We make wooden model kits for schools and gift shops, and we want a new one for next season: a wooden robot money box that eats coins. You give it a coin, it swallows it by itself, then it stops and waits for the next one. Children build it at the kitchen table with a small cross-head screwdriver and scissors, with no glue and no soldering, so it has to survive clumsy hands. Plan on 50,000 kits a year.

It should take coins 20 to 26 mm across and up to 8 g, and be done with each in about a second. It runs at 3 V on ordinary AA cells, averages about 0.6 W while it moves, and draws nothing while it waits. Finished and at rest, it must stay within 115 mm wide, 115 mm deep and 140 mm high, to suit our display shelf, and under 200 g with its cells. A child will press the coin down, so 3 N of finger where the coin lies mustn't tip it over. Emptying it should need no tools. It only lives indoors, in dry rooms.

I want the packed kit to cost us no more than 3 dollars without cells, so think hard before you add electronics or tooling. In house we have injection moulding, routers, saws, lasers, die-cutting presses, printing and a packing line. Around us are the usual suppliers for castings, turned and pressed metal, wire goods, fasteners, rubber, motors and circuit boards. Use whatever makes sense.

The designer's answer:

**Getting the coin in**

1. **Lift the coin on a tray.** A slot in the head would need no drive, but then the robot doesn't eat. A conveyor needs rollers and a belt. A tray between two arms needs one pivot and tips the coin out at the top. The arms turn on a 2 mm shaft, with the tray's contact line 59.5 mm ahead of it. At full lift the tray slopes about 36° to the rear, so a coin slides if its friction is below tan 36° = 0.7. I expect 0.3 to 0.45 on dry plywood. The tray's rear edge then stands over the front wall, 47 × cos 36° = 38 mm ahead of the shaft, where the wall's inner face is at 39 mm.

2. **Let the arms open the mouth.** A second motor for the head would need timing and money. Instead a 25 mm link joins the left arm, 15 mm ahead of the shaft, to the hinged head. Lifting the arms opens the head about 39°. Weight brings both back, and the shut head is the stop that holds the arms 6° below level. A finger on the tray therefore pulls the head shut: with a 20 mm coin, 3 N × 61 mm over the link's 13.9 mm lever is 13.2 N in the link, or 2.6 MPa under a 2 mm pin in 2.5 mm wood.

**Enough torque, in a body this small**

3. **Crank and follower.** The coin asks 0.008 × 9.81 × 58 = 4.6 N mm at the arms. With arms, tray and head I estimate 17 N mm. A follower on the right arm takes this at about 18.5 mm, so the crank pushes with 0.9 N. At its 14.5 mm reach that is 13 N mm. The crank only lifts, so arms or head can be raised by hand without forcing the gears.

4. **A 1:48 toy gear motor.** It stalls at about 40 N mm at 3 V and turns at 90 rpm, or 0.67 s a turn. Without gears the same motor gives about 40/48 = 0.8 N mm, far too little. A solenoid would draw current for as long as it held the mouth open, and a servo needs a board. Plain bores in the gearbox carry the crank's few newtons.

5. **Motor upright in the front right corner.** It is 69 mm long with its lug. Laid front to back, it would stretch the 45 mm inside depth by 24 mm and bring the bank to about 124 mm, over the 115 allowed. Upright, it sits between the right wall, front wall, inner plate and keeper, in a pocket 22.5 mm wide for a 22.3 mm gearbox. A cable tie straps it to the keeper, so its shaft doesn't carry its weight. The inner plate and keeper end 5.5 and 10.5 mm below the gearbox's top, so that coins don't lodge on them.

**Starting and stopping without a board**

6. **The coin is the start switch.** It bridges two steel plates with a 2 mm gap. Coins wider than about 22 mm ride on the plates' inner screw heads, which are live too. As the crank leaves home, a changeover microswitch feeds the motor directly until the crank returns. At home with no coin the circuit is open. The crank's nose keeps its full radius over 12°, and the switch stays pressed over about 45° of crank against an estimated 25° of coasting. The cost aim decides this: one microswitch replaces board, sensor and driver.

**Not falling on its face**

7. **Cells on the back, a foot in front.** A 26 mm coin lies 16.3 mm ahead of the front wall's tab, and I estimate the centre of mass 32 mm behind it. On that tab alone the 1.64 N bank would tip at 1.64 × 32 / 16.3 = 3.2 N. A 20 mm coin against the guide lies 3 mm further forward, and there 1.64 × 32 / 19.3 = 2.7 N would do it, less than the 3 N asked. So a separate front foot stands 5 mm ahead of the tab, on a base 60 mm deep. The bank then tips at 1.64 × 37 / 14.3 = 4.2 N with a 20 mm coin and at 1.64 × 37 / 11.3 = 5.4 N with a 26 mm one. The cells sit 33 mm behind the body's middle. In the middle instead, they would move the centre forward by 46/167 × 33 = 9 mm and cost 1.64 × 9 / 14.3 = 1.0 N. Outside, they also leave the body to the coins.

**Flat wood that a child can screw together**

8. **2.5 mm basswood plywood, laser-cut.** There is about 400 cm² of panel, some 60 g. In 3 mm MDF it would weigh about 90 g and bring the bank to 167 - 60 + 90 = 197 g, hardly under the 200 g allowed. The laser needs no tool for the 22 outlines. It also cuts 1.8 mm slits and square slot corners, where a router needs a very thin cutter and leaves round ones.

9. **One joint nearly everywhere.** A tab enters a 2.7 mm slot and stops 0.2 mm short of flush. A 2.3 mm tapping screw cuts into a slit in the tab, and its 5 mm head clamps the slotted panel. There is no glue and there are no nuts. The tabs of the four walls and of the front foot pass through the base as feet, which keeps the screw heads off the table.

10. **Small metal and plastic pieces.**
   - The arm shaft is hard-drawn C45 wire, 2 × 100 mm. A pressing finger loads its left end with about 10 N (the link's pull less the finger's push), 7.4 mm outside the wall: 74 N mm, or about 95 MPa.
   - The two link pins are cold headed, which wastes less steel than turning heads from bar.
   - The contact plates are stamped from 0.4 mm DC01. All these steel pieces are nickel plated.
   - Five LDPE rings push on by hand. An inner ridge of 1.8 mm grips the 2 mm shaft and pins.

**Wires past moving arms**

11. Each contact's wire passes out through its arm behind the pivot, where it moves little, and comes back in beside the tray. The left wire runs along the right and back walls and is tied to the back wall. The motor's tie also holds the leads on the can, so that no pull reaches the tabs. Bare ends are twisted on.

**Making**
- Laser: 25 plywood pieces. Both arms are one shape, and so are both followers.
- Stamped: contact plates. Headed: link pins. Cut from wire: shaft. Moulded: rings.
- Bought: gear motor, microswitch, holder with knife switch and fuse, hinge, 38 screws in four lengths, three wires, two ties.

**Assembly**
1. Pass the holder's leads through the back wall. Wire the switch and motor, and screw the switch to the right wall.
2. Add motor, inner plate and keeper, then strap the motor.
3. Add front, left and back walls, holder, wire tie, base and front foot.
4. Fit both crank plates and set the switch by swinging it about its front screw.
5. Add shaft, washers and thrust ring, then the left arm with its link.
6. Screw the contacts and the coin guide to the tray. Fit the tray, then the right arm with its followers, and the rings. Twist the two wires into the contacts.
7. Build and hinge the head, pin the link, and put in the cells.

For service, the cells lift out at the back. The rings pull off by hand, the two ties are cut and replaced, and the screwdriver does the rest.

**Check against the brief**
- Size: met, 103 × 100 × 124 mm of the 115 × 115 × 140 mm allowed, with the wire loop, cells and screw heads.
- Mass: met, 167 g with cells, under 200 g.
- Coins of 20 to 26 mm and 8 g: the seat's 13 mm radius takes them, and 13 N mm at the crank is under the motor's rated 20 N mm, though loose pins could take it over (see below). Swallowing is to be tested, since at a friction of 0.5 or more some will slide too slowly and meet a closing mouth.
- About a second: 0.67 s unloaded, to be tested with a coin.
- Finger of 3 N: met by estimate, to be tested. The bank tips at 4.2 N with a 20 mm coin and at 5.4 N with a 26 mm one. Without cells it tips at (1.64 × 37 - 0.45 × 63) / 14.3 = 2.3 N, a miss if the buyer wants 3 N then too, which is to be asked. The foot would have to stand further forward.
- 3 V from AA cells and no draw at rest: met, 2 × 1.5 V in series, and an open circuit at home with no coin.
- 0.6 W: about 0.5 W on average by estimate, with a peak near 0.8 W, to be tested.
- No glue or solder, only screwdriver and scissors: met.
- Emptying by hand: met, the head opens about 93°. The link then rests on only 1.35 mm of the back wall's corner. If it slips off or crushes the wood in trials, the wall must be wider there.
- Dry rooms: met, bare plywood and nickel-plated steel suit them.
- Clumsy hands: to be tested, above all by overtightening the screws that hold in one sheet. Where they strip, a second layer is needed.
- 50,000 a year: suits bought units. For the lasers it isn't shown: 50,000 × 25 = 1.25 million pieces, whose cutting time has to be worked out.
- 3 dollars: not costed. Bought units, wood, laser time and packing must be added up before release. Served by tool-free panels, shared shapes, a stock gear motor and no board.

Other trade-offs: some screws hold in a single 2.5 mm sheet, and those of crank and switch end up to 2 mm beyond it. Under the tray such ends could scratch a child: 7 mm screws in the guide would stand out 2 mm there, and 4 mm ones in the contacts 1.1 mm. So the guide has 5 mm screws, which end flush, and the contacts have 3 mm ones, which stand out 0.1 mm. This takes a fourth length. Holder, hinge and head top share the 3 mm screws. Through the holder's 1 mm floor these reach only 2 mm into the back wall, so their grip there is to be tested. Loose pins let the arms hang lower, which could raise the crank torque to an estimated 26 N mm. That is under the stall but over the rated 20 N mm, so it stays open: the 2.2 mm pin holes must be tighter, or the lift proven on weak cells. The cells sit in an open holder, where a coin or a wrongly twisted lead could short them and burn a child. So the holder is ordered with a resettable fuse between them, at a small extra cost: a 4 mm disc in place of one contact's stud, sized to carry the motor's 0.5 A stall. How fast a short trips it, and how warm it gets, is to be tested. A coin that sticks on the tray keeps the motor cycling until someone removes it. This is unsolved, and calls for a smoother tray or a steeper lift.

design.py (build123d, millimetres) builds the pieces and their assembly, and ends with product, the parts list, where each made piece names the folder of its shop programs. Its other words: bodies: what moves as one, the first standing still; joins: how the copies of a body hold; joints: a tree, each at 0 in the pose drawn; holds_by: the pair that keeps a setting, or hand, or load; stops: copies that meet at the end of a range; loops: pins that close a linkage; followers: pushed along until they touch; cables: drawn only; order: each copy with the way it comes from, and how far; show: about six seconds of the product at work; in_place: wound, tied or threaded where it sits; yearly: how many are made in a year; spec: the ratings, loads, sizes and flows of such a product; drives: what moves each axis; tools: tool points with their payload. Part 1 of 2:

FILE: design.py
"""Plywood coin-eating robot bank.

A coin bridges two plates on the tray and starts the gear motor. The crank leaves the home switch, lifts the arms
and, through a link, the head; the coin slides in, arms and head fall back, and the crank stops on the switch again.
x runs to the right, y to the rear, z up."""

import math

from build123d import *


# Sheet and panel joint: a tab stands in a slot, a screw cuts into the tab's slit, and its head clamps the slotted panel
T = 2.5  # basswood plywood, as sold for model kits
PLAY = 0.2
SLOT_W = T + PLAY
TAB_OUT = T - PLAY  # short of flush, so that the screw bears on the slotted panel
TAB_R = 0.5
LONG_SLOT = 12
MID_SLOT = 10.5
SHORT_SLOT = 8.5
SLIT_IN = 5  # past the tab's shoulder
SHORT_SLIT = 2  # under the head top, for its short screws
CORNER_R = 1
PILOT = 1.8  # slits and holes that a screw cuts into
CLEAR = 2.4  # holes that a screw or a wire passes
PIVOT_HOLE = 2.2

# Flat-ended tapping screws, in the kit's four lengths; those of crank and switch end up to 2 beyond their sheet, those under the tray at most 0.1
SCREW_D = 2.3
SCREW_PITCH = 1
SHORT_SCREW = 3
MEDIUM_SCREW = 5  # ends flush with the tray's underside
SCREW = 7
LONG_SCREW = 10
FLANGE_D = 5
FLANGE_H = 0.5
DOME_D = 3.9  # a low spherical crown, so that no coin wedges between two heads on the tray
DOME_H = 1.4

# Body; heights named _H run from the foot of the walls
WIDTH = 65
DEPTH = 45
BODY_H = 72
FOOT = DOME_H + PLAY  # the walls' tabs stand out under the base as feet, and keep its screw heads off the table
SIDE_X = 29  # middle of the side walls
PLATE_DEPTH = 55  # head top; the base reaches further forward, by the next size
FOOT_AHEAD = 5  # from the front wall's tab to the separate front foot, which keeps a finger on the coin from tipping the bank
FRONT_FOOT = (24, 10)  # above the base
PLATE_R = 3
FRONT_TAB_H = 28.5
BACK_TAB_H = (14, 51.5)
CHIN = 4.2  # the mouth's curve dips so far
MOUTH_GAP = 0.3
NOTCH_L = 24  # in both edges of the front wall; the crank passes the right one
WIRE_HOLE = 3.4
SWITCH_WIRE_Y = (-18.2, -1.3)
SWITCH_WIRE_H = 17.2
LEFT_WIRE_H = 42  # its notch in the left wall's rear edge lies below the arm
FOOT_NOTCH_Y = 14
FOOT_NOTCH_R = 2.5
OPENING_X = 24.5  # in the back wall, for the holder's leads
OPENING = (6, 4.5)
TAIL_HOLE = 16  # in the base, for the motor's tail
SIDE_OUT = SIDE_X + T / 2
SIDE_IN = SIDE_X - T / 2
END_Y = DEPTH / 2 + T / 2  # middle of the front and back walls
END_OUT = DEPTH / 2 + T
FRONT_FOOT_Y = -END_Y - FOOT_AHEAD
WALL_Z = FOOT + T
SEAM_Z = WALL_Z + BODY_H

# Head; its heights run from the seam
HEAD_H = 44
HEAD_PIN_Y = 8.5
HEAD_PIN_H = 5.7
NECK_GAP = 1  # under the head back, so that it can lean out

# Butt hinge 24 x 18, leaves outside and knuckle in the recess of both back panels
HINGE_L = 24
HINGE_W = 18
HINGE_T = 0.5
HINGE_KNUCKLE = 2.4
HINGE_PIN = 1.3
HINGE_HOLES = (16, 10)
RECESS_L = 25
RECESS_DEEP = 1.8  # to each side of the seam
HINGE_Y = END_OUT + HINGE_T - HINGE_KNUCKLE / 2

# TT gear motor, in its pocket between right wall, front wall, inner plate and keeper, and strapped to the keeper
GEAR_W = 22.3
GEAR_T = 18.8
GEAR_NOSE = 11.3  # before the shaft
GEAR_BACK = 25.5  # this and the next four lie behind the shaft
GEAR_NECK = 35.5
CAN_END = 45
CAP_END = 50
TAIL_END = 52
CAN_D = 20.2
CAN_FLAT = 15.1
TAIL_D = 10
TAIL_FLAT = 9
NECK_T = 17
PEG_AT = 11
PEG_H = 1.5  # the peg bears on the right wall
HOOK_AT = 30
STRAP_AT = 27
STRAP_T = 0.6
MOUNT_HOLES = (20.5, 17.5)  # behind the shaft, and apart; not used here
MOTOR_TAB_AT = (47.5, 5)  # behind the shaft, and to each side
AXLE_D = 5.4
AXLE_FLAT = 3.7
AXLE_OUT = 9
AXLE_HOLE = 5.7  # places the motor until its tie is drawn tight
AXLE_FIT = 0.1
POCKET = 22.5
MOTOR_H = 51.2
MOTOR_Y = (POCKET - DEPTH) / 2
MOTOR_Z = WALL_Z + MOTOR_H
INNER_X = 6  # middle of the inner plate
INNER_TAB_H = 43.2
INNER_FOOT_H = 24
INNER_TOP_H = 57  # both plates end well under the gearbox's top, so that no coin lodges between them and the lip
KEEPER_TOP_H = 52  # it reaches down to the base, and shuts the coins out from the motor's tabs
KEEPER_MARGIN = 3.5
KEEPER_Y = POCKET - DEPTH / 2 + T / 2
GEAR_X = INNER_X + T / 2 + PLAY / 2
MOTOR_X = GEAR_X + GEAR_T / 2
AXLE_END = GEAR_X + GEAR_T + AXLE_OUT

# Crank of two shaft plates; it turns from down to rearward to up
CRANK = 9.5  # to the screw that joins the plates
CRANK_HUB = 9
CRANK_WAIST = 6  # behind the arm; it lets the nose get under the follower's heel before it lifts
CRANK_BLEND = 3
NOSE_PATH = 10.5  # the nose is a slot bent round the shaft: its tip dwells on the switch's lever
NOSE_R = 4
NOSE_DWELL = 12  # degrees

# Arms; lengths run forward from the shaft
PIVOT_Y = 16.5
PIVOT_H = 55.2
PIVOT_Z = WALL_Z + PIVOT_H
SHAFT_D = 2
SHAFT_L = 100
SHAFT_X = 0.5  # its middle
ARM_W = 12
ARM_TAIL = 8
ARM_TIP = 67.5
ARM_TAIL_R = 2
ARM_SCREW = 5
ARM_PIN = 15
ARM_WIRE = (-5, 47.5)
LEFT_ARM_X = -36.4  # inner face
TRAY_SPAN = 77
RIGHT_ARM_X = LEFT_ARM_X + TRAY_SPAN
WASHER_D = 10.5
HUB_TAIL = 3.7  # follower plates and spacer, behind the shaft
FOLLOWER_NOSE = 22.5  # the crank gets under its heel also when the arms hang low on the play of their pins
FOLLOWER_W = 10
FOLLOWER_R = 4  # both corners, so that it fits either way up; the lower one is the heel that the crank lifts
SPACER_L = 24
SPACER_W = 11
SPACER_HOLE = 4.5
LIFT = 41  # degrees, by the crank
WIDE_OPEN = 83  # by hand, to empty the bank: the head is then past centre, and the link rests on the back wall's square corner

# Link, pins and rings
LINK = 25
LINK_W = 10
LINK_R = 3
PIN_L = 13
PIN_HEAD_D = 3.6
PIN_HEAD_H = 0.7
PIN_HEAD_R = 0.2
LINK_GAP = PIN_HEAD_H + PLAY  # from the wall, for the lower pin's head
LINK_X = -SIDE_OUT - LINK_GAP - T  # outer face
LEAD_IN = 0.3
RING_D = 5.5
RING_L = 2.5
RING_MOUTH = 2.4
RIDGE_D = 1.8  # the bore narrows from both faces to a ridge, which gives way and grips
RIDGE_W = 0.6
RING_PLAY = 1  # that a ring leaves to what it keeps on
# The kit's spare ring fills the shaft between the right washer and the followers. Pushed home on wall, washer and ring,
# the right arm still clears the crank's screw heads by 1.2, wherever shaft and rings have slid
THRUST_RING_X = (SIDE_OUT + T + PLAY / 2 + RIGHT_ARM_X - 2 * T) / 2

# Tray, coin guide and contact plates; y runs from the contacts' middle line
TRAY_AT = 59.5
TRAY_X = LEFT_ARM_X + TRAY_SPAN / 2
TRAY_NECK = 14
TRAY_FRONT = 17
TRAY_REAR = 12.5
LIP_W = 41
LIP_R = 4.5
LIP_FLARE = 3
FRONT_BLEND = 9
REAR_BLEND = 2.7
GUIDE_DEPTH = 11.8
GUIDE_R = 2
GUIDE_SCREW = (15.7, -8.5)
SEAT_R = 13  # centres the coin over the gap between the contacts
SEAT_Y = 1.5
CONTACT_L = 35
CONTACT_W = 10
CONTACT_T = 0.4
CONTACT_TIP_R = 2.5
CONTACT_TAPER = 22  # degrees a side
CONTACT_GAP = 2
CONTACT_PITCH = 5  # of its holes
CONTACT_X = (CONTACT_L + CONTACT_GAP) / 2

# Subminiature lever microswitch, 20 x 10
SWITCH_L = 19.8
SWITCH_H = 10.2
SWITCH_T = 6.4
SWITCH_FOOT = 2.9  # below its holes
SWITCH_PITCH = 9.5
SWITCH_HOLE = 2.35
SWITCH_AT = (-10, 28.5)  # on the right wall
SWITCH_TILT = 8
SWITCH_SET = 1.2  # each way: it swings about its front screw, and the rear one cuts into a slit
LEVER_AT = (-8.6, 7.6)
LEVER_L = 16
LEVER_W = 3.6
LEVER_T = 0.3
LEVER_FREE = 12.5  # its slope, released; it trips at 4.7, may be pressed to 2, and is solid when level
PLUNGER_X = -2.5
TERMINAL_X = (-8, 0.8, 8)  # 1 common, 3 made when pressed, 2 made when released
TERMINAL_L = 4

# Open holder for two IEC LR6 (AA) cells, with a knife switch between them
HOLDER_L = 57.5
HOLDER_W = 31
HOLDER_T = 13.5
HOLDER_END = 1.5
HOLDER_FLOOR = 1
HOLDER_LIP = 0.4
HOLDER_X = -2
HOLDER_H = 23.3
HOLDER_HOLE_PITCH = 7.5
HOLDER_SCREWS = (-2 * HOLDER_HOLE_PITCH, HOLDER_HOLE_PITCH)
CELL_D = 14.3
CELL_L = 50.3
CELL_PITCH = 14.6  # and the width of each bay
CELL_Z = HOLDER_FLOOR + CELL_D / 2
STRIP = 0.4  # contacts and blade
STUD = 0.5  # and the fuse's disc, which takes the place of one stud
RIVET_D = 2
BLADE_OUT = 5.5
LEAD_TAG = 1.2  # to each side of the middle
HOLDER_IN = HOLDER_L / 2 - HOLDER_END

# Wiring; inside the body it lies against the walls
WIRE_D = 1.3
BARE_D = 0.8  # its twisted end
LANE_H = 21  # the middle one of three wires that leave the motor's pocket along the right wall
LANE_PITCH = 1.4
TIE_W = 2.5
TIE_T = 1
TIE_HEAD = (5, 3.6, 4.7)  # along the strap, high and wide
TIE_SLOT = (TIE_T + 1, TIE_W + 1)
MOTOR_TIE_H = 10  # round the can and the leads of both tabs, and through the keeper
MOTOR_TIE_SPAN = CAN_FLAT + 2 * WIRE_D
WIRE_TIE_X = 16  # holds the left contact's wire on the back wall
WIRE_TIE_SPAN = T


def cos(degrees):
    return math.cos(math.radians(degrees))


def sin(degrees):
    return math.sin(math.radians(degrees))


# The shut head holds the arms up through the link: the triangle of shaft, lower pin and upper pin sets their droop
UPPER_PIN = Vector(HEAD_PIN_Y, SEAM_Z + HEAD_PIN_H)
TO_PIN = UPPER_PIN - Vector(PIVOT_Y, PIVOT_Z)
DROOP = math.degrees(math.acos((ARM_PIN**2 + TO_PIN.length**2 - LINK**2) / (2 * ARM_PIN * TO_PIN.length)) - math.atan2(TO_PIN.Y, -TO_PIN.X))
LOWER_PIN = Vector(PIVOT_Y - ARM_PIN * cos(DROOP), PIVOT_Z - ARM_PIN * sin(DROOP))
LINK_SLOPE = math.degrees(math.atan2(UPPER_PIN.Y - LOWER_PIN.Y, UPPER_PIN.X - LOWER_PIN.X))

# At home the switch's lever is tangent to the rear end of the crank's nose. The dwell presses it 0.45 past its trip;
# the switch is then made over 45 degrees of the crank, and the motor needs 25 to coast to rest
NOSE_END = Vector(0, -NOSE_PATH).rotate(Axis.Z, NOSE_DWELL / 2)
TO_NOSE = (Vector(MOTOR_Y, MOTOR_H) + NOSE_END - Vector(SWITCH_AT)).rotate(Axis.Z, -SWITCH_TILT) - Vector(LEVER_AT)
LEVER_HOME = math.degrees(math.atan2(TO_NOSE.Y, TO_NOSE.X) - math.asin((NOSE_R + LEVER_T / 2) / TO_NOSE.length))


# Features that the panels share; each works on the open sketch


def tab(at, angle, slot, slit=SLIT_IN, out=TAB_OUT):
    """A tab on an edge, pointing along angle, for a slot of that length."""
    with Locations(Location(at, angle)):
        RectangleRounded(2 * out, slot - PLAY, TAB_R)
        if slit:
            with Locations((-slit, 0)):
                Rectangle(slit + out + PLAY, PILOT, align=(Align.MIN, Align.CENTER), mode=Mode.SUBTRACT)


def slots(places, length, angle=0):
    with Locations(*places):
        Rectangle(length, SLOT_W, rotation=angle, mode=Mode.SUBTRACT)


def openings(places, width, height):
    with Locations(*places):
        Rectangle(width, height, mode=Mode.SUBTRACT)


def holes(places, d):
    with Locations(*places):
        Circle(d / 2, mode=Mode.SUBTRACT)


def panel(width, height, foot=0):
    with Locations((0, foot + height / 2)):
        RectangleRounded(width, height, CORNER_R)


def recess(at, angle, floor, deep):
    """A recess with 45 degree flanks in an edge; at angle 0 it goes in toward +y."""
    with Locations(Location(at, angle)):
        Trapezoid(floor + 2 * deep, deep, 45, align=(Align.CENTER, Align.MIN), mode=Mode.SUBTRACT)


def pair(x, y):
    return [(-x, y), (x, y)]


def foot_tab():
    """A tab that stands out under the base as two feet, with room for its screw's head between them."""
    tab((0, 0), -90, LONG_SLOT, out=WALL_Z)
    openings([(0, -TAB_OUT - FOOT)], FLANGE_D + 2 * PLAY, 2 * FOOT)


def side_wall_blank():
    """What both side walls share; x is the robot's y."""
    panel(DEPTH, BODY_H)
    tab((-DEPTH / 2, FRONT_TAB_H), 180, LONG_SLOT)
    for h in BACK_TAB_H:
        tab((DEPTH / 2, h), 0, SHORT_SLOT)
    foot_tab()
    holes([(PIVOT_Y, PIVOT_H)], PIVOT_HOLE)


def head_side_blank():
    panel(DEPTH, HEAD_H)
    tab((-DEPTH / 2, HEAD_H / 2), 180, SHORT_SLOT)
    tab((DEPTH / 2, HEAD_H / 2), 0, SHORT_SLOT)
    tab((0, HEAD_H), 90, LONG_SLOT, SHORT_SLIT)


def cap_blank(ahead=0):
    """What base and head top share; the base reaches further ahead."""
    with Locations((0, -ahead / 2)):
        RectangleRounded(WIDTH, PLATE_DEPTH + ahead, PLATE_R)
    slots(pair(SIDE_X, 0), LONG_SLOT, 90)
    slots([(0, -END_Y), (0, END_Y)], LONG_SLOT)


def mouth_panel(mouth, far):
    """A panel from a straight edge at far to the mouth's curve, whose ends lie at mouth."""
    with BuildSketch() as blank:
        with BuildLine():
            Polyline((-WIDTH / 2, mouth), (-WIDTH / 2, far), (WIDTH / 2, far), (WIDTH / 2, mouth))
            ThreePointArc((WIDTH / 2, mouth), (0, mouth - CHIN), (-WIDTH / 2, mouth))
        make_face()
        fillet(blank.vertices(), CORNER_R)
    return blank.sketch


def crank_blank():
    """What both shaft plates share; the nose points down."""
    with BuildSketch() as blank:
        with BuildLine(mode=Mode.PRIVATE):
            path = CenterArc((0, 0), NOSE_PATH, -90 - NOSE_DWELL / 2, NOSE_DWELL)
        SlotArc(path, 2 * NOSE_R)
        Circle(CRANK_HUB / 2)
        Rectangle(CRANK_WAIST, CRANK, align=(Align.CENTER, Align.MAX))
        fillet([v for v in blank.vertices() if math.isclose(abs(v.X), CRANK_WAIST / 2)], CRANK_BLEND)
    return blank.sketch


def switch_holes():
    return [(SWITCH_AT[0] + s * SWITCH_PITCH / 2 * cos(SWITCH_TILT), SWITCH_AT[1] + s * SWITCH_PITCH / 2 * sin(SWITCH_TILT)) for s in (-1, 1)]


def contact_screws():
    return [(s * CONTACT_X + k * CONTACT_PITCH, 0) for s in (-1, 1) for k in (-1, 1)]


# Body


def make_base():
    with BuildPart() as base:
        with BuildSketch():
            cap_blank(FOOT_AHEAD)
            slots([(0, FRONT_FOOT_Y)], LONG_SLOT)
            holes([(MOTOR_X, MOTOR_Y)], TAIL_HOLE)
        extrude(amount=T)
    return base.part


def make_front_foot():
    with BuildPart() as plate:
        with BuildSketch():
            panel(*FRONT_FOOT)
            foot_tab()
        extrude(amount=T)
    return plate.part


def make_right_wall():
    front, rear = switch_holes()
    with BuildPart() as wall:
        with BuildSketch():
            side_wall_blank()
            holes([(MOTOR_Y, MOTOR_H)], AXLE_HOLE)
            slots([(KEEPER_Y, INNER_TAB_H)], MID_SLOT, 90)
            holes([front], PILOT)
            with Locations(rear):
                SlotCenterToCenter(2 * SWITCH_SET, PILOT, rotation=90 + SWITCH_TILT, mode=Mode.SUBTRACT)
            holes([(y, SWITCH_WIRE_H) for y in SWITCH_WIRE_Y], WIRE_HOLE)
            holes([(FOOT_NOTCH_Y, 0)], 2 * FOOT_NOTCH_R)
        extrude(amount=T)
    return wall.part


def make_left_wall():
    with BuildPart() as wall:
        with BuildSketch():
            side_wall_blank()
            holes([(DEPTH / 2, LEFT_WIRE_H)], WIRE_HOLE)
        extrude(amount=T)
    return wall.part


def make_front_wall():
    notch = WIDTH / 2 - SIDE_OUT
    with BuildPart() as wall:
        with BuildSketch():
            add(mouth_panel(BODY_H - MOUTH_GAP, 0))
            tab((0, 0), -90, LONG_SLOT, slit=0, out=WALL_Z)
            for s in (-1, 1):
                recess((s * WIDTH / 2, MOTOR_H), s * 90, NOTCH_L - 2 * notch, notch)
            slots(pair(SIDE_X, FRONT_TAB_H), LONG_SLOT, 90)
            slots([(INNER_X, INNER_TAB_H)], MID_SLOT, 90)
        extrude(amount=T)
    return wall.part


def make_back_wall():
    with BuildPart() as wall:
        with BuildSketch() as outline:
            Rectangle(WIDTH, BODY_H, align=(Align.CENTER, Align.MIN))
            fillet(outline.vertices().group_by(Axis.Y)[0], CORNER_R)  # the upper corners stay square: the link lands there
            tab((0, 0), -90, LONG_SLOT, slit=0, out=WALL_Z)
            recess((0, BODY_H), 180, RECESS_L, RECESS_DEEP)
            for h in BACK_TAB_H:
                slots(pair(SIDE_X, h), SHORT_SLOT, 90)
            holes(pair(HINGE_HOLES[0] / 2, BODY_H - HINGE_HOLES[1] / 2), PILOT)
            holes([(HOLDER_X - x, HOLDER_H) for x in HOLDER_SCREWS], PILOT)
            openings([(OPENING_X, HOLDER_H)], *OPENING)
            openings([(WIRE_TIE_X, LEFT_WIRE_H + s * (WIRE_TIE_SPAN + TIE_SLOT[0]) / 2) for s in (-1, 1)], *reversed(TIE_SLOT))
        extrude(amount=T)
    return wall.part


def make_inner_motor_plate():
    with BuildPart() as plate:
        with BuildSketch():
            panel(POCKET, INNER_TOP_H - INNER_FOOT_H, INNER_FOOT_H)
            tab((-POCKET / 2, INNER_TAB_H), 180, MID_SLOT)
            tab((POCKET / 2, INNER_TAB_H), 0, MID_SLOT)
            holes([(0, MOTOR_H)], AXLE_HOLE)
        extrude(amount=T)
    return plate.part


def make_motor_keeper():
    left, tie = INNER_X - KEEPER_MARGIN, MOTOR_TIE_SPAN / 2
    notch = 2 * (SIDE_IN - MOTOR_X - tie)
    with BuildPart() as keeper:
        with BuildSketch():
            with Locations(((left + SIDE_IN) / 2, 0)):
                panel(SIDE_IN - left, KEEPER_TOP_H - PLAY, PLAY)
            tab((SIDE_IN, INNER_TAB_H), 0, MID_SLOT)
            slots([(INNER_X, INNER_TAB_H)], MID_SLOT, 90)
            openings([(MOTOR_X - tie - TIE_SLOT[0] / 2, MOTOR_TIE_H)], *TIE_SLOT)  # a slot and a notch for the motor's tie
            openings([(SIDE_IN, MOTOR_TIE_H)], notch, TIE_SLOT[1])
            openings([(SIDE_IN, LANE_H)], notch, 4 * LANE_PITCH)  # for the wires
        extrude(amount=T)
    return keeper.part


# Crank


def make_inner_shaft_plate():
    with BuildPart() as plate:
        with BuildSketch():
            add(crank_blank())
            with BuildSketch(mode=Mode.SUBTRACT):  # two flats, for the TT motor's shaft
                Circle((AXLE_D + AXLE_FIT) / 2)
                Rectangle(AXLE_FLAT + AXLE_FIT, 2 * AXLE_D, mode=Mode.INTERSECT)
            holes([(0, -CRANK)], PILOT)
        extrude(amount=T)
    return plate.part


def make_outer_shaft_plate():
    with BuildPart() as plate:
        with BuildSketch():
            add(crank_blank())
            holes([(0, 0), (0, -CRANK)], CLEAR)
        extrude(amount=T)
    return plate.part


# Arms and link; the shaft is the origin, and the tray lies toward -x


def make_arm():
    with BuildPart() as arm:
        with BuildSketch() as outline:
            with Locations((ARM_TAIL, 0)):
                Rectangle(ARM_TAIL + ARM_TIP - ARM_W / 2, ARM_W, align=(Align.MAX, Align.CENTER))
            fillet(outline.vertices().group_by(Axis.X)[-1], ARM_TAIL_R)
            with Locations((ARM_W / 2 - ARM_TIP, 0)):
                Circle(ARM_W / 2)
            holes([(0, 0)], PIVOT_HOLE)
            holes([(-x, 0) for x in (ARM_SCREW, ARM_PIN, *ARM_WIRE)], CLEAR)
            slots([(-TRAY_AT, 0)], SHORT_SLOT)
        extrude(amount=T)
    return arm.part


def make_follower_plate():
    hub = HUB_TAIL - FOLLOWER_W / 2
    with BuildPart() as plate:
        with BuildSketch() as outline:
            with Locations((hub, 0)):
                Rectangle(FOLLOWER_NOSE + hub, FOLLOWER_W, align=(Align.MAX, Align.CENTER))
                fillet(outline.vertices().group_by(Axis.X)[0], FOLLOWER_R)
                Circle(FOLLOWER_W / 2)
            holes([(0, 0)], PIVOT_HOLE)
            holes([(-ARM_SCREW, 0), (-ARM_PIN, 0)], PILOT)
        extrude(amount=T)
    return plate.part


def make_link_spacer():
    with BuildPart() as spacer:
        with BuildSketch():
            with Locations((HUB_TAIL - SPACER_L / 2, 0)):
                SlotOverall(SPACER_L, SPACER_W)
            holes([(0, 0), (-ARM_PIN, 0)], PIVOT_HOLE)
            holes([(-ARM_PIN / 2, 0)], SPACER_HOLE)
        extrude(amount=T)
    return spacer.part


def make_shaft_washer():
    with BuildPart() as washer:
        with BuildSketch():
            Circle(WASHER_D / 2)
            holes([(0, 0)], PIVOT_HOLE)
        extrude(amount=T)
    return washer.part


def make_head_link():
    with BuildPart() as link:
        with BuildSketch():
            with Locations((LINK / 2, 0)):
                RectangleRounded(LINK + LINK_W, LINK_W, LINK_R)
            holes([(0, 0), (LINK, 0)], PIVOT_HOLE)
        extrude(amount=T)
    return link.part


def make_tray():
    lip, root, end, neck = LIP_W / 2, LIP_W / 2 + LIP_FLARE, TRAY_SPAN / 2, TRAY_NECK / 2
    half = [(lip, -TRAY_FRONT), (root, -neck), (end, -neck), (end, neck), (root, neck), (lip, TRAY_REAR)]
    with BuildPart() as tray:
        with BuildSketch() as outline:
            Polygon(*half, *[(-x, y) for x, y in reversed(half)], align=None)
            for corner, radius in ((half[0], LIP_R), (half[1], FRONT_BLEND), (half[4], REAR_BLEND), (half[5], LIP_R)):
                fillet([v for v in outline.vertices() if math.dist((abs(v.X), v.Y), corner) < PLAY], radius)
            tab((-end, 0), 180, SHORT_SLOT)
            tab((end, 0), 0, SHORT_SLOT)
            holes(contact_screws() + pair(*GUIDE_SCREW), PILOT)
        extrude(amount=T)
    return tray.part


def make_coin_guide():
    with BuildPart() as guide:
        with BuildSketch() as outline:
            with Locations((0, GUIDE_DEPTH / 2 - TRAY_FRONT)):
                Rectangle(LIP_W, GUIDE_DEPTH)
            holes([(0, SEAT_Y)], 2 * SEAT_R)
            fillet(outline.vertices().group_by(Axis.Y)[-1], GUIDE_R)
            fillet(outline.vertices().group_by(Axis.Y)[0], LIP_R)
            holes(pair(*GUIDE_SCREW), CLEAR)
        extrude(amount=T)
    return guide.part


def contact_holes():
    row = [(k * CONTACT_PITCH, 0) for k in (-3, -1, 0, 1, 3)]
    return row + pair(2 * CONTACT_PITCH, CONTACT_W / 4) + pair(2 * CONTACT_PITCH, -CONTACT_W / 4)


def contact_corners():
    """The outline before its corners are rounded."""
    apex = CONTACT_L / 2 - CONTACT_TIP_R + CONTACT_TIP_R / sin(CONTACT_TAPER)
    shoulder = apex - CONTACT_W / 2 * cos(CONTACT_TAPER) / sin(CONTACT_TAPER)
    return [(apex, 0), *pair(-shoulder, CONTACT_W / 2), (-apex, 0), *pair(shoulder, -CONTACT_W / 2)]


def make_contact_plate():
    with BuildPart() as plate:
        with BuildSketch() as outline:
            Polygon(*contact_corners(), align=None)
            fillet(outline.vertices(), CONTACT_TIP_R)
            holes(contact_holes(), CLEAR)
        extrude(amount=CONTACT_T)
    return plate.part


# Head


def make_face_panel():
    with BuildPart() as face:
        with BuildSketch():
            add(mouth_panel(0, HEAD_H))
            tab((0, HEAD_H), 90, LONG_SLOT, slit=0)
            slots(pair(SIDE_X, HEAD_H / 2), SHORT_SLOT, 90)
        extrude(amount=T)
    return face.part


def make_head_back():
    with BuildPart() as back:
        with BuildSketch():
            panel(WIDTH, HEAD_H - NECK_GAP, NECK_GAP)
            tab((0, HEAD_H), 90, LONG_SLOT, slit=0)
            recess((0, 0), 0, RECESS_L, RECESS_DEEP)
            slots(pair(SIDE_X, HEAD_H / 2), SHORT_SLOT, 90)
            holes(pair(HINGE_HOLES[0] / 2, HINGE_HOLES[1] / 2), PILOT)
        extrude(amount=T)
    return back.part


def make_left_head_side():
    with BuildPart() as side:
        with BuildSketch():
            head_side_blank()
            holes([(HEAD_PIN_Y, HEAD_PIN_H)], PIVOT_HOLE)
        extrude(amount=T)
    return side.part


def make_right_head_side():
    with BuildPart() as side:
        with BuildSketch():
            head_side_blank()
            holes(pair(HEAD_PIN_Y, HEAD_PIN_H), PIVOT_HOLE)  # spare
        extrude(amount=T)
    return side.part


def make_head_top():
    with BuildPart() as top:
        with BuildSketch():
            cap_blank()
        extrude(amount=T)
    return top.part


# Shaft, pins and rings


def make_arm_shaft():
    with BuildPart() as shaft:
        Cylinder(SHAFT_D / 2, SHAFT_L)
        chamfer(shaft.edges().filter_by(GeomType.CIRCLE), LEAD_IN)
    return shaft.part


def make_link_pin():
    with BuildPart() as pin:
        Cylinder(PIN_HEAD_D / 2, PIN_HEAD_H, align=(Align.CENTER, Align.CENTER, Align.MIN))
        fillet(pin.edges().filter_by(GeomType.CIRCLE), PIN_HEAD_R)
        Cylinder(SHAFT_D / 2, PIN_L, align=(Align.CENTER, Align.CENTER, Align.MAX))
        chamfer(pin.edges().sort_by(Axis.Z)[0], LEAD_IN)
    return pin.part


def make_retaining_ring():
    with BuildPart() as ring:
        with BuildSketch(Plane.XZ) as section:
            half = [(RIDGE_D / 2, RIDGE_W / 2), (RING_MOUTH / 2, RING_L / 2), (RING_D / 2, RING_L / 2)]
            Polygon(*[(r, -z) for r, z in half], *reversed(half), align=None)
            fillet(section.vertices().group_by(Axis.X)[-1], LEAD_IN)
        revolve(axis=Axis.Z)
    return ring.part


# Bought: screws, with the head's bearing face at z = 0


def cross_recess(top):
    with BuildPart() as cross:
        with Locations((0, 0, top - 0.5)):
            Box(2.6, 0.6, 1)
            Box(0.6, 2.6, 1)
            Cone(0.5, 1.3, 1, mode=Mode.INTERSECT)
    return cross.part


def pan_screw(length, head_d):
    r, crown = SCREW_D / 2, DOME_H - FLANGE_H
    rim = [(DOME_D / 2, FLANGE_H), (head_d / 2, FLANGE_H)] if head_d > DOME_D else [(DOME_D / 2, FLANGE_H)]
    with BuildPart() as screw:
        with BuildSketch(Plane.XZ):
            with BuildLine():
                Polyline(*rim, (head_d / 2, 0), (r, 0), (r, LEAD_IN - length), (r - LEAD_IN, -length), (0, -length), (0, DOME_H))
                RadiusArc((0, DOME_H), rim[0], (DOME_D**2 / 4 + crown**2) / (2 * crown))
            make_face()
        revolve(axis=Axis.Z)
        add(cross_recess(DOME_H), mode=Mode.SUBTRACT)
    return screw.part


def make_short_screw():
    return pan_screw(SHORT_SCREW, FLANGE_D)


def make_medium_screw():
    return pan_screw(MEDIUM_SCREW, FLANGE_D)


def make_screw():
    return pan_screw(SCREW, FLANGE_D)


def make_long_screw():
    return pan_screw(LONG_SCREW, DOME_D)


# Bought: gear motor; its shaft is the z axis, and the motor lies toward -x


def can_section(start, d, flat):
    with BuildSketch(Plane.YZ.offset(-start)) as section:
        with Locations((0, GEAR_T / 2)):
            Circle(d / 2)
            Rectangle(d, flat, mode=Mode.INTERSECT)
    return section.sketch


def make_motor_gearbox():
    with BuildPart() as box:
        with Locations(((GEAR_NOSE - GEAR_BACK) / 2, 0, GEAR_T / 2)):
            Box(GEAR_NOSE + GEAR_BACK, GEAR_W, GEAR_T)
        fillet(box.edges().filter_by(Axis.Z).group_by(Axis.X)[-1], 5)
        chamfer(box.faces().sort_by(Axis.Z)[-1].edges() + box.faces().sort_by(Axis.Z)[0].edges(), 0.5)
        extrude(can_section(GEAR_BACK, GEAR_W, NECK_T), amount=GEAR_BACK - GEAR_NECK)
        with Locations((GEAR_NOSE, 0, GEAR_T / 2)):  # front lug
            Box(6, 5.4, 3)
            with Locations((3, 0)):
                Cylinder(2.7, 3)
                Cylinder(1.5, 3, mode=Mode.SUBTRACT)
        with Locations((-PEG_AT, 0, GEAR_T + PEG_H / 2)):
            Cylinder(2, PEG_H)
        with Locations((-HOOK_AT, 0, GEAR_T / 2)):  # hooks for the strap
            Box(2, 3, NECK_T + 2)
        with Locations(*[(-MOUNT_HOLES[0], s * MOUNT_HOLES[1] / 2) for s in (-1, 1)]):
            Cylinder(1.5, 3 * GEAR_T, mode=Mode.SUBTRACT)
        Cylinder(AXLE_D / 2 + 0.1, 3 * GEAR_T, mode=Mode.SUBTRACT)
    return box.part


def make_motor_can():
    with BuildPart() as can:
        extrude(can_section(GEAR_NECK, CAN_D, CAN_FLAT), amount=GEAR_NECK - CAN_END)
    return can.part


def make_motor_end_cap():
    with BuildPart() as cap:
        extrude(can_section(CAN_END, CAN_D, CAN_FLAT), amount=CAN_END - CAP_END)
        extrude(can_section(CAP_END, TAIL_D, TAIL_FLAT), amount=CAP_END - TAIL_END)
    return cap.part


def make_motor_terminals():
    with BuildPart() as tabs:
        with Locations(*[(-MOTOR_TAB_AT[0], s * MOTOR_TAB_AT[1], (GEAR_T + CAN_FLAT) / 2 + 1.3) for s in (-1, 1)]):
            Box(2.2, 0.4, 2.6)
    return tabs.part


def make_motor_strap():
    inside = [(-STRAP_AT, NECK_T / 2), (-GEAR_NECK, NECK_T / 2), (-CAP_END, CAN_FLAT / 2), (-TAIL_END, TAIL_FLAT / 2)]
    outside = [(x - k * STRAP_T / 2, z + STRAP_T) for (x, z), k in zip(inside, (0, 0, 1, 2))]
    with BuildPart() as strap:
        with BuildSketch(Plane.XZ):
            with Locations((0, GEAR_T / 2)):
                for half, mode in ((outside, Mode.ADD), (inside, Mode.SUBTRACT)):
                    Polygon(*half, *[(x, -z) for x, z in reversed(half)], align=None, mode=mode)
        extrude(amount=2.7, both=True)
        with Locations((-HOOK_AT, 0, GEAR_T / 2)):
            Box(2, 3.2, 2 * GEAR_T, mode=Mode.SUBTRACT)
    return strap.part


def make_motor_shaft():
    with BuildPart() as shaft:
        with Locations((0, 0, GEAR_T / 2)):
            Cylinder(AXLE_D / 2, GEAR_T + 2 * AXLE_OUT)
        with Locations(*[(0, s * (AXLE_FLAT + AXLE_D) / 2, z) for s in (-1, 1) for z in (GEAR_T + AXLE_OUT, -AXLE_OUT)]):
            Box(AXLE_D, AXLE_D, 2 * (AXLE_OUT - 1), mode=Mode.SUBTRACT)  # the flats
        with Locations((0, 0, GEAR_T + AXLE_OUT), (0, 0, -AXLE_OUT)):
            Cylinder(PILOT / 2, 2 * SCREW, mode=Mode.SUBTRACT)
    return shaft.part


# Bought: microswitch; the origin lies between its holes


def make_switch_case():
    top = SWITCH_H - SWITCH_FOOT
    with BuildPart() as case:
        with Locations((0, top - SWITCH_H / 2, SWITCH_T / 2)):
            Box(SWITCH_L, SWITCH_H, SWITCH_T)
        chamfer(case.edges().filter_by(Axis.Z), 0.4)
        with Locations(*pair(SWITCH_PITCH / 2, 0)):
            Cylinder(SWITCH_HOLE / 2, 2 * SWITCH_T, mode=Mode.SUBTRACT)
        with Locations((PLUNGER_X, top - 1.4, SWITCH_T / 2)):
            Box(2.9, 2.8, 2.1, mode=Mode.SUBTRACT)  # the plunger's guide
        with Locations((*LEVER_AT, SWITCH_T / 2)):
            Cylinder(0.65, LEVER_W + 0.2, mode=Mode.SUBTRACT)  # the lever's seat
        with Locations(*[(x, y, SWITCH_T - 1.5) for x, y in pair(SWITCH_L / 2, 2.2)]):
            Box(0.8, 1.4, 3, mode=Mode.SUBTRACT)  # the cover's catches
        with BuildSketch(Plane.XY.offset(SWITCH_T - 1.2)):
            with Locations((0, top - SWITCH_H / 2)):
                Rectangle(SWITCH_L, SWITCH_H)
                Rectangle(SWITCH_L - 0.4, SWITCH_H - 0.4, mode=Mode.SUBTRACT)
        extrude(amount=0.15, mode=Mode.SUBTRACT)  # the seam of case and cover
    return case.part


def make_switch_lever():
    under = (PLUNGER_X - LEVER_AT[0]) * sin(LEVER_FREE) / cos(LEVER_FREE) - 0.1
    with BuildPart() as lever:
        with Locations(Location((0, 0), LEVER_FREE)):
            Cylinder(0.6, LEVER_W)
            with Locations((LEVER_L / 2, 0)):
                Box(LEVER_L, LEVER_T, LEVER_W)
        with Locations(Location((PLUNGER_X - LEVER_AT[0], under - 1.25, 0), (90, 0, 0))):
            Cylinder(1, 2.5)  # the plunger, which follows the lever
    return lever.part


def make_switch_terminals():
    with BuildPart() as tabs:
        with Locations(*[(x, -SWITCH_FOOT - TERMINAL_L / 2, SWITCH_T / 2) for x in TERMINAL_X]):
            Box(0.5, TERMINAL_L, 3.2)
            Cylinder(0.8, 2, rotation=(0, 90, 0), mode=Mode.SUBTRACT)
    return tabs.part


# Bought: hinge; its pin is the x axis


def hinge_leaf(way, knuckles):
    radius, pitch = HINGE_KNUCKLE / 2, HINGE_L / 5
    with BuildPart() as leaf:
        with BuildSketch(Plane.XZ.offset(-radius)) as outline:
            with Locations((0, way * (HINGE_W / 2 + radius + PLAY) / 2)):
                Rectangle(HINGE_L, HINGE_W / 2 - radius - PLAY)
            fillet(outline.vertices().group_by(Axis.Y)[-1 if way > 0 else 0], 2.5)
            holes(pair(HINGE_HOLES[0] / 2, way * HINGE_HOLES[1] / 2), CLEAR)
        extrude(amount=HINGE_T)
        with Locations(*[(k * pitch, 0, 0) for k in knuckles]):
            Cylinder(radius, pitch - 0.1, rotation=(0, 90, 0))
            with Locations((0, radius - HINGE_T / 2, way * radius)):
                Box(pitch - 0.1, HINGE_T, 2 * radius)
    return leaf.part


def make_hinge_fixed_leaf():
    with BuildPart() as leaf:
        add(hinge_leaf(-1, (-2, 0, 2)))
        Cylinder(HINGE_PIN / 2, HINGE_L, rotation=(0, 90, 0))
    return leaf.part


def make_hinge_moving_leaf():
    with BuildPart() as leaf:
        add(hinge_leaf(1, (-1, 1)))
        Cylinder(HINGE_PIN / 2 + 0.03, HINGE_L, rotation=(0, 90, 0), mode=Mode.SUBTRACT)
    return leaf.part


# Bought: battery holder and cells; the leads leave at -x, the knife switch is at +x


def rivet_places():
    return [Location((s * HOLDER_L / 2, y * CELL_PITCH / 2, CELL_Z), (0, s * 90, 0)) for s in (-1, 1) for y in (-1, 1)]


def make_battery_holder():
    with BuildPart() as tray:
        with BuildSketch(Plane.YZ) as end:
            Rectangle(HOLDER_W, HOLDER_T, align=(Align.CENTER, Align.MIN))
            fillet(end.vertices().group_by(Axis.Y)[-1], 2)
        extrude(amount=HOLDER_L / 2, both=True)
        with BuildSketch(Plane.YZ):  # the side walls curve over the cells, which snap in behind them
            with Locations((0, CELL_Z)):
                SlotCenterToCenter(CELL_PITCH, CELL_PITCH)
                Rectangle(CELL_PITCH + CELL_D - 2 * HOLDER_LIP, HOLDER_T, align=(Align.CENTER, Align.MIN))
            with Locations((0, HOLDER_FLOOR)):
                Rectangle(HOLDER_W, HOLDER_T, align=(Align.CENTER, Align.MIN), mode=Mode.INTERSECT)
                Rectangle(CELL_PITCH + CELL_D - 2 * HOLDER_LIP, CELL_D / 2, align=(Align.CENTER, Align.MIN))
        extrude(amount=HOLDER_IN, both=True, mode=Mode.SUBTRACT)
        with Locations((0, 0, HOLDER_T)):
            Box(HOLDER_L / 2, HOLDER_W, HOLDER_T, mode=Mode.SUBTRACT)  # room for fingers
        with Locations(*pair(HOLDER_L / 2, 0)):  # windows pass the leads and the back wall's screw heads
            Box(9.5, HOLDER_W - 4.5, 2 * (DOME_H + PLAY), mode=Mode.SUBTRACT)
        with GridLocations(HOLDER_HOLE_PITCH, 0, 5, 1):
            Cylinder(CLEAR / 2, 2 * HOLDER_FLOOR, mode=Mode.SUBTRACT)
        with Locations(*rivet_places()):
            Cylinder(3.7, 1.4, mode=Mode.SUBTRACT)
            Cylinder(RIVET_D / 2, 2 * HOLDER_END, mode=Mode.SUBTRACT)
        with Locations(*[(x, y, CELL_Z) for x, y in pair(HOLDER_L / 2, 0)]):
            Box(1.4, 1, 7.5, mode=Mode.SUBTRACT)  # groove between the rivets
        with Locations((HOLDER_IN - STRIP / 2 - 0.05, HOLDER_W / 2, HOLDER_T)):
            Box(STRIP + 0.1, 4, 2 * (HOLDER_T - CELL_Z + 2.5), mode=Mode.SUBTRACT)  # the blade's slot
    return tray.part


def make_holder_contacts():
    faces = {-1: HOLDER_IN - STRIP, 1: HOLDER_IN - 2 * STRIP}  # the blade lies behind the plates at +x
    fitted = faces[-1] + faces[1] - STUD - CELL_L
    with BuildPart() as spring:
        with BuildSketch(Plane.XZ):
            Polygon((3.7, 0), (4.3, 0), (2.6, fitted + PLAY), (2, fitted + PLAY), align=None)
        revolve(axis=Axis.Z)
    with BuildPart() as contacts:
        with Locations(*rivet_places()):
            with Locations((0, 0, -0.45)):
                Cylinder(1.2, 0.5)
                with PolarLocations(1.4, 6):  # the eyelet's end is split into petals
                    Cylinder(0.65, 0.5)
            with Locations((0, 0, -0.7)):
                Cylinder(RIVET_D / 2, HOLDER_END - 0.7 + STRIP, align=(Align.CENTER, Align.CENTER, Align.MAX))
                Cylinder(0.6, 1, mode=Mode.SUBTRACT)
        for end in (-1, 1):
            for row in (-1, 1):
                with Locations(Location((end * faces[end], row * CELL_PITCH / 2, CELL_Z), (0, -end * 90, 0))):
                    Box(9.4, 9.4, STRIP, align=(Align.CENTER, Align.CENTER, Align.MAX))
                    if end == row:
                        add(spring.part)
                    elif end < 0:  # at the other end the fuse takes the stud's place
                        Cylinder(2, STUD, align=(Align.CENTER, Align.CENTER, Align.MIN))
        with Locations(*[(STRIP / 2 - HOLDER_IN, s * (LEAD_TAG + 0.7), 3.5) for s in (-1, 1)]):
            Box(STRIP, 2.6, 3)  # the leads' tags
    return contacts.part


def make_holder_fuse():
    """A disc on the contact plate; one cell's pole rests on it, so that all current between the cells passes through it."""
    with BuildPart() as fuse:
        with Locations(Location((HOLDER_IN - 2 * STRIP, -CELL_PITCH / 2, CELL_Z), (0, -90, 0))):
            Cylinder(2, STUD, align=(Align.CENTER, Align.CENTER, Align.MIN))
    return fuse.part


def make_knife_switch():
    reach = (CELL_PITCH + HOLDER_W) / 2 + BLADE_OUT
    with BuildPart() as blade:
        with BuildSketch(Plane.YZ):
            with Locations((reach / 2 - 1.25, 0.75)):
                RectangleRounded(reach + 2.5, 5.5, 1)
            holes([(0, 0)], RIVET_D + 0.05)
            with Locations((CELL_PITCH, -1.5)):
                SlotCenterToCenter(3, RIVET_D + 0.5, rotation=90, mode=Mode.SUBTRACT)
        extrude(amount=STRIP / 2, both=True)
    return blade.part


def make_cell():
    with BuildPart() as cell:
        Cylinder(CELL_D / 2, CELL_L - 1.2, align=(Align.CENTER, Align.CENTER, Align.MIN))
        chamfer(cell.edges().filter_by(GeomType.CIRCLE), 0.4)
        Cylinder(2.55, CELL_L, align=(Align.CENTER, Align.CENTER, Align.MIN))
    return cell.part


# Bought: cable ties, drawn tight and cut flush; each passes through a panel that lies from y = 0 to T, and has its head behind it


def tie_head(x):
    """Adds the head, over the leg at x, to the open part."""
    with Locations((x, T + TIE_HEAD[1] / 2, 0)):
        Box(*TIE_HEAD)
        with Locations((0, TIE_HEAD[1] / 2, 0)):
            Box(2 * TIE_T, TIE_HEAD[1], TIE_W + PLAY, mode=Mode.SUBTRACT)


def tie_loop(span, depth, radius):
    """The strap: its legs are span apart, and it passes round a radius whose middle lies depth before the panel."""
    with BuildSketch() as loop:
        for grow, mode in ((TIE_T, Mode.ADD), (0, Mode.SUBTRACT)):
            with BuildSketch(mode=mode):
                with Locations((0, -depth)):
                    Circle(radius + grow)
                    Rectangle(span + 2 * grow, 4 * (radius + grow), mode=Mode.INTERSECT)
                    Rectangle(span + 2 * grow, depth + T + grow, align=(Align.CENTER, Align.MIN))
    return loop.sketch


def make_motor_tie():
    with BuildPart() as tie:
        extrude(tie_loop(MOTOR_TIE_SPAN, POCKET / 2, CAN_D / 2), amount=TIE_W / 2, both=True)
        tie_head(-(MOTOR_TIE_SPAN + TIE_T) / 2)
    return tie.part


def make_cable_tie():
    with BuildPart() as tie:
        extrude(tie_loop(WIRE_TIE_SPAN, WIRE_D - WIRE_TIE_SPAN / 2, WIRE_TIE_SPAN / 2), amount=TIE_W / 2, both=True)
        tie_head((WIRE_TIE_SPAN + TIE_T) / 2)
    return tie.part


# Places


def upright(x, y=0, z=0, turn=0):
    """A panel along the robot's side, from x toward +x, turned about x."""
    return Location(Plane((x, y, z), x_dir=(0, cos(turn), sin(turn)), z_dir=(1, 0, 0)))


def across(y, z):
    """A panel across the robot, with its middle at y."""
    return Location(Plane((0, y + T / 2, z), x_dir=(1, 0, 0), z_dir=(0, -1, 0)))


def facing(at, way):
    """A screw, pin or ring whose +z points that way."""
    return Location(Plane(at, z_dir=way))


def on_shaft(x):
    return upright(x, PIVOT_Y, PIVOT_Z, DROOP)


def spot(place, *at):
    """A point of a placed piece, in the robot's frame."""
    return tuple((place * Pos(*at)).position)

RIGHT, LEFT, REAR, FRONT, UP, DOWN = (1, 0, 0), (-1, 0, 0), (0, 1, 0), (0, -1, 0), (0, 0, 1), (0, 0, -1)
MOTOR = Location(Plane((GEAR_X, MOTOR_Y, MOTOR_Z), x_dir=UP, z_dir=RIGHT))
SWITCH = upright(SIDE_OUT, SWITCH_AT[0], WALL_Z + SWITCH_AT[1], SWITCH_TILT)
LEVER = SWITCH * Location((*LEVER_AT, SWITCH_T / 2), (0, 0, LEVER_HOME - LEVER_FREE))
HOLDER = Location(Plane((HOLDER_X, END_OUT, WALL_Z + HOLDER_H), x_dir=LEFT, z_dir=REAR))
BLADE = HOLDER * Pos(HOLDER_IN - STRIP / 2, -CELL_PITCH / 2, CELL_Z)
HINGE = Pos(0, HINGE_Y, SEAM_Z)
TRAY = Pos(TRAY_X, PIVOT_Y, PIVOT_Z) * Rot(DROOP, 0, 0) * Pos(0, -TRAY_AT, -T / 2)
LEFT_ARM = on_shaft(LEFT_ARM_X - T)
RIGHT_ARM = on_shaft(RIGHT_ARM_X)
INNER_TAB_Z = WALL_Z + INNER_TAB_H
HEAD_TAB_Z = SEAM_Z + HEAD_H / 2
TOP_Z = SEAM_Z + HEAD_H

if __name__ == "__main__":
    screw, short_screw, ring, pin = make_screw(), make_short_screw(), make_retaining_ring(), make_link_pin()
    arm, follower, washer, contact = make_arm(), make_follower_plate(), make_shaft_washer(), make_contact_plate()
    long_screw, medium_screw, cell = make_long_screw(), make_medium_screw(), make_cell()
    assembly = Compound(children=[
        Pos(0, 0, FOOT) * make_base(),  # Base-1
        across(FRONT_FOOT_Y, WALL_Z) * make_front_foot(),  # Front foot-1
        upright(SIDE_IN, z=WALL_Z) * make_right_wall(),  # Right wall-1
        upright(-SIDE_OUT, z=WALL_Z) * make_left_wall(),  # Left wall-1
        across(-END_Y, WALL_Z) * make_front_wall(),  # Front wall-1
        across(END_Y, WALL_Z) * make_back_wall(),  # Back wall-1
        upright(INNER_X - T / 2, MOTOR_Y, WALL_Z) * make_inner_motor_plate(),  # Inner motor plate-1
        across(KEEPER_Y, WALL_Z) * make_motor_keeper(),  # Motor keeper-1
        facing((INNER_X, KEEPER_Y + T / 2, INNER_TAB_Z), REAR) * screw,  # Screw-1
        facing((SIDE_OUT, KEEPER_Y, INNER_TAB_Z), RIGHT) * screw,  # Screw-2
        facing((INNER_X, -END_OUT, INNER_TAB_Z), FRONT) * screw,  # Screw-3
        *[facing((x, -END_OUT, z), FRONT) * screw for x, z in pair(SIDE_X, WALL_Z + FRONT_TAB_H)],  # Screw
        *[facing((x, END_OUT, z), REAR) * screw for h in BACK_TAB_H for x, z in pair(SIDE_X, WALL_Z + h)],  # Screw
        MOTOR * make_motor_gearbox(),  # Motor gearbox-1
        MOTOR * make_motor_can(),  # Motor can-1
        MOTOR * make_motor_end_cap(),  # Motor end cap-1
        MOTOR * make_motor_terminals(),  # Motor terminals-1
        MOTOR * make_motor_strap(),  # Motor strap-1
        MOTOR * make_motor_shaft(),  # Motor shaft-1
        upright(AXLE_END - T, MOTOR_Y, MOTOR_Z) * make_inner_shaft_plate(),  # Inner shaft plate-1
        upright(AXLE_END, MOTOR_Y, MOTOR_Z) * make_outer_shaft_plate(),  # Outer shaft plate-1
        *[facing((AXLE_END + T, MOTOR_Y, MOTOR_Z - r), RIGHT) * screw for r in (0, CRANK)],  # Screw
        SWITCH * make_switch_case(),  # Switch case-1
        SWITCH * make_switch_terminals(),  # Switch terminals-1
        LEVER * make_switch_lever(),  # Switch lever-1
        *[SWITCH * Pos(x, y, SWITCH_T) * long_screw for x, y in pair(SWITCH_PITCH / 2, 0)],  # Long screw
        HOLDER * make_battery_holder(),  # Battery holder-1
        HOLDER * make_holder_contacts(),  # Holder contacts-1
        HOLDER * make_holder_fuse(),  # Holder fuse-1
        BLADE * make_knife_switch(),  # Knife switch-1
        *[HOLDER * Pos(x, 0, HOLDER_FLOOR) * short_screw for x in HOLDER_SCREWS],  # Short screw
        HOLDER * Location((CELL_L + STRIP + STUD - HOLDER_IN, CELL_PITCH / 2, CELL_Z), (0, -90, 0)) * cell,  # Cell-1
        HOLDER * Location((HOLDER_IN - 2 * STRIP - STUD - CELL_L, -CELL_PITCH / 2, CELL_Z), (0, 90, 0)) * cell,  # Cell-2
        Pos(MOTOR_X, KEEPER_Y - T / 2, WALL_Z + MOTOR_TIE_H) * make_motor_tie(),  # Motor tie-1
        Location((WIRE_TIE_X, DEPTH / 2, WALL_Z + LEFT_WIRE_H), (0, -90, 0)) * make_cable_tie(),  # Cable tie-1
        facing((SHAFT_X, PIVOT_Y, PIVOT_Z), RIGHT) * make_arm_shaft(),  # Arm shaft-1
        *[on_shaft(x) * washer for x in (-SIDE_OUT - PLAY - T, SIDE_OUT + PLAY / 2)],  # Shaft washer
        LEFT_ARM * arm,  # Arm-1
        RIGHT_ARM * arm,  # Arm-2
        on_shaft(LEFT_ARM_X) * make_link_spacer(),  # Link spacer-1
        *[on_shaft(RIGHT_ARM_X - k * T) * follower for k in (1, 2)],  # Follower plate
        *[RIGHT_ARM * Pos(-x, 0, T) * screw for x in (ARM_SCREW, ARM_PIN)],  # Screw
        TRAY * make_tray(),  # Tray-1
        TRAY * Pos(0, 0, T) * make_coin_guide(),  # Coin guide-1
        *[TRAY * Pos(x, y, T) * contact for x, y in pair(CONTACT_X, 0)],  # Contact plate
        *[TRAY * Pos(x, y, T + CONTACT_T) * short_screw for x, y in contact_screws()],  # Short screw
        *[TRAY * Pos(x, y, 2 * T) * medium_screw for x, y in pair(*GUIDE_SCREW)],  # Medium screw
        facing(spot(LEFT_ARM, -TRAY_AT, 0, 0), LEFT) * screw,  # Screw-14
        facing(spot(RIGHT_ARM, -TRAY_AT, 0, T), RIGHT) * screw,  # Screw-15
        LEFT_ARM * Pos(0, 0, -RING_PLAY - RING_L / 2) * ring,  # Retaining ring-1
        RIGHT_ARM * Pos(0, 0, T + RING_PLAY + RING_L / 2) * ring,  # Retaining ring-2
        upright(LINK_X, LOWER_PIN.X, LOWER_PIN.Y, LINK_SLOPE) * make_head_link(),  # Head link-1
        facing((LINK_X + T, LOWER_PIN.X, LOWER_PIN.Y), RIGHT) * pin,  # Link pin-1
        LEFT_ARM * Pos(-ARM_PIN, 0, -RING_PLAY - RING_L / 2) * ring,  # Retaining ring-3
        facing((LINK_X, UPPER_PIN.X, UPPER_PIN.Y), LEFT) * pin,  # Link pin-2
        facing((RING_PLAY - LINK_GAP + RING_L / 2 - SIDE_IN, UPPER_PIN.X, UPPER_PIN.Y), RIGHT) * ring,  # Retaining ring-4
        on_shaft(THRUST_RING_X) * ring,  # Retaining ring-5
        across(-END_Y, SEAM_Z) * make_face_panel(),  # Face panel-1
        across(END_Y, SEAM_Z) * make_head_back(),  # Head back-1
        upright(-SIDE_OUT, z=SEAM_Z) * make_left_head_side(),  # Left head side-1
        upright(SIDE_IN, z=SEAM_Z) * make_right_head_side(),  # Right head side-1
        Pos(0, 0, TOP_Z) * make_head_top(),  # Head top-1
        *[facing((x, -END_OUT, z), FRONT) * screw for x, z in pair(SIDE_X, HEAD_TAB_Z)],  # Screw
        *[facing((x, END_OUT, z), REAR) * screw for x, z in pair(SIDE_X, HEAD_TAB_Z)],  # Screw
        *[facing((x, y, FOOT), DOWN) * screw for x, y in (*pair(SIDE_X, 0), (0, FRONT_FOOT_Y))],  # Screw
        *[Pos(x, y, TOP_Z + T) * short_screw for x, y in pair(SIDE_X, 0)],  # Short screw
        HINGE * make_hinge_fixed_leaf(),  # Hinge fixed leaf-1
        HINGE * make_hinge_moving_leaf(),  # Hinge moving leaf-1
        *[facing((x, END_OUT + HINGE_T, z), REAR) * short_screw for s in (-1, 1) for x, z in pair(HINGE_HOLES[0] / 2, SEAM_Z + s * HINGE_HOLES[1] / 2)],  # Short screw
    ])


def copies(name, *numbers):
    return [f"{name}-{n}" for n in numbers]


def put(names, way, travel):
    return {"put": [names] if isinstance(names, str) else names, "from": way, "travel": travel}


def tapping(kind, length, grams):
    return {"bought": f"self-tapping screw {SCREW_D} x {length}, {kind}, flat end, cross recess PH1", "material": "steel", "finish": "nickel", "grams": grams,
            "threads": [{"male": True, "d": SCREW_D, "pitch": -SCREW_PITCH, "from": [0, 0, 0], "to": [0, 0, -length]}]}


def unit(name, material, finish, grams, **more):
    return {"bought": name, "material": material, "finish": finish, "grams": grams, **more}


def wire(finish, *through):
    return {"d": WIRE_D, "finish": finish, "through": [list(point) for point in through]}


def twisted(*through):
    return {**wire("tin", *through), "d": BARE_D}


def terminal(k):
    return spot(SWITCH, TERMINAL_X[k], -SWITCH_FOOT - TERMINAL_L / 2 - BARE_D / 2, SWITCH_T / 2)


def lead_tag(side):
    return spot(HOLDER, WIRE_D / 2 - HOLDER_IN, side * LEAD_TAG, 2.5)


def on_frame(x, y, h, way):
    return ("frame", (x, y, WALL_Z + h), way)


def in_lane(k, way):
    """Along the right wall and through the keeper's notch, k lanes above the middle one."""
    return [on_frame(LANE_X, KEEPER_Y + s * way[1] * T, LANE_H + k * LANE_PITCH, way) for s in (-1, 1)]


def under_tie(y, way):
    """On the flat of the motor's can, under its tie; y runs from the motor's middle."""
    return [on_frame(MOTOR_X + (CAN_FLAT + WIRE_D) / 2, MOTOR_Y + y, MOTOR_TIE_H + s * way[2] * TIE_W / 2, way) for s in (-1, 1)]


def to_contact(arm, side):
    """In through the arm's front hole, and on to where the insulation ends, over that side's contact plate."""
    return [("arms", spot(arm, -ARM_WIRE[1], 0, T / 2), (-side, -0.2, 0.1)),
            ("arms", spot(TRAY, side * (OUTER_HOLE + 1.3), TRAY_NECK / 2 + 1, T + 0.9), (-0.15 * side, -1, 0.3)),
            ("arms", spot(TRAY, side * (OUTER_HOLE + 0.6), 3.5, T + 2), FRONT)]


def into_contact(arm, side):
    """The bare end, down into the plate's outer hole."""
    return twisted(to_contact(arm, side)[-1], ("arms", spot(TRAY, side * OUTER_HOLE, -0.7, T + BARE_D / 2), (0, -1, -0.8)))


def arms_on_crank(crank):
    """Degrees by which the crank lifts the arms: their followers are let down until heel or underside lies on the nose."""
    angles = [crank - NOSE_DWELL / 2 + k for k in range(NOSE_DWELL + 1)]
    path = [(MOTOR_Y - PIVOT_Y + NOSE_PATH * sin(angle), MOTOR_H - PIVOT_H - NOSE_PATH * cos(angle)) for angle in angles]
    for tenths in range(10 * (LIFT + 1), 0, -1):
        c, s = cos(tenths / 10 - DROOP), sin(tenths / 10 - DROOP)
        from_heel = [(y * c - z * s + FOLLOWER_NOSE - FOLLOWER_R, y * s + z * c + FOLLOWER_W / 2 - FOLLOWER_R) for y, z in path]
        if min(math.hypot(min(along, 0), under) for along, under in from_heel) < NOSE_R + FOLLOWER_R + 0.05:
            return tenths / 10
    return 0


def one_coin(start):
    steps = [(40, 0.3), *[(crank, 0.08) for crank in range(48, 175, 7)], (196, 0.3), (360, 0.9)]
    return [{"move": {"crank": start + crank, "arms": arms_on_crank(crank)}, "seconds": seconds, "steady": True} for crank, seconds in steps]


PANELS = ["Base", "Front foot", "Right wall", "Left wall", "Front wall", "Back wall", "Inner motor plate", "Motor keeper", "Inner shaft plate", "Outer shaft plate",
          "Arm", "Follower plate", "Link spacer", "Shaft washer", "Head link", "Tray", "Coin guide",
          "Face panel", "Head back", "Left head side", "Right head side", "Head top"]
GEAR_MOTOR = "TT gear motor 1:48, 3-6 V, 90 rpm at 3 V, shaft on both sides"
MICROSWITCH = "subminiature microswitch with lever, changeover, 20 x 10, 5 A, solder"
BATTERY_HOLDER = "battery holder 2 x AA with knife switch and leads, 3 V, resettable fuse 0.5 A hold between the cells"
BUTT_HINGE = "brass-plated butt hinge 24 x 18 x 0.5"
CABLE_TIE = "cable tie 2.5 x 160, nylon, 80 N"
TRAY_UP = (0, -sin(DROOP), cos(DROOP))
FIRST_TAB, SECOND_TAB = (spot(MOTOR, -MOTOR_TAB_AT[0], s * MOTOR_TAB_AT[1], (GEAR_T + CAN_FLAT) / 2 + 1) for s in (-1, 1))
LANE_X = SIDE_IN - LANE_PITCH / 2  # a wire that lies on the right wall
LANE_Y = DEPTH / 2 - WIRE_D / 2  # and on the back wall
OUTER_HOLE = CONTACT_X + 3 * CONTACT_PITCH
STRIPPED = [on_frame(31.3, SWITCH_WIRE_Y[0], 17.4, (1, 0.1, 0.5)),  # where the insulation ends, under each of the switch's terminals
            on_frame(34.3, -6, 18.5, (0.2, 1, -0.7)),
            on_frame(31.5, SWITCH_WIRE_Y[1], 18.3, (-1, 0, -0.9))]

product = {
    "name": "Plywood coin-eating robot bank",
    "yearly": 50000,
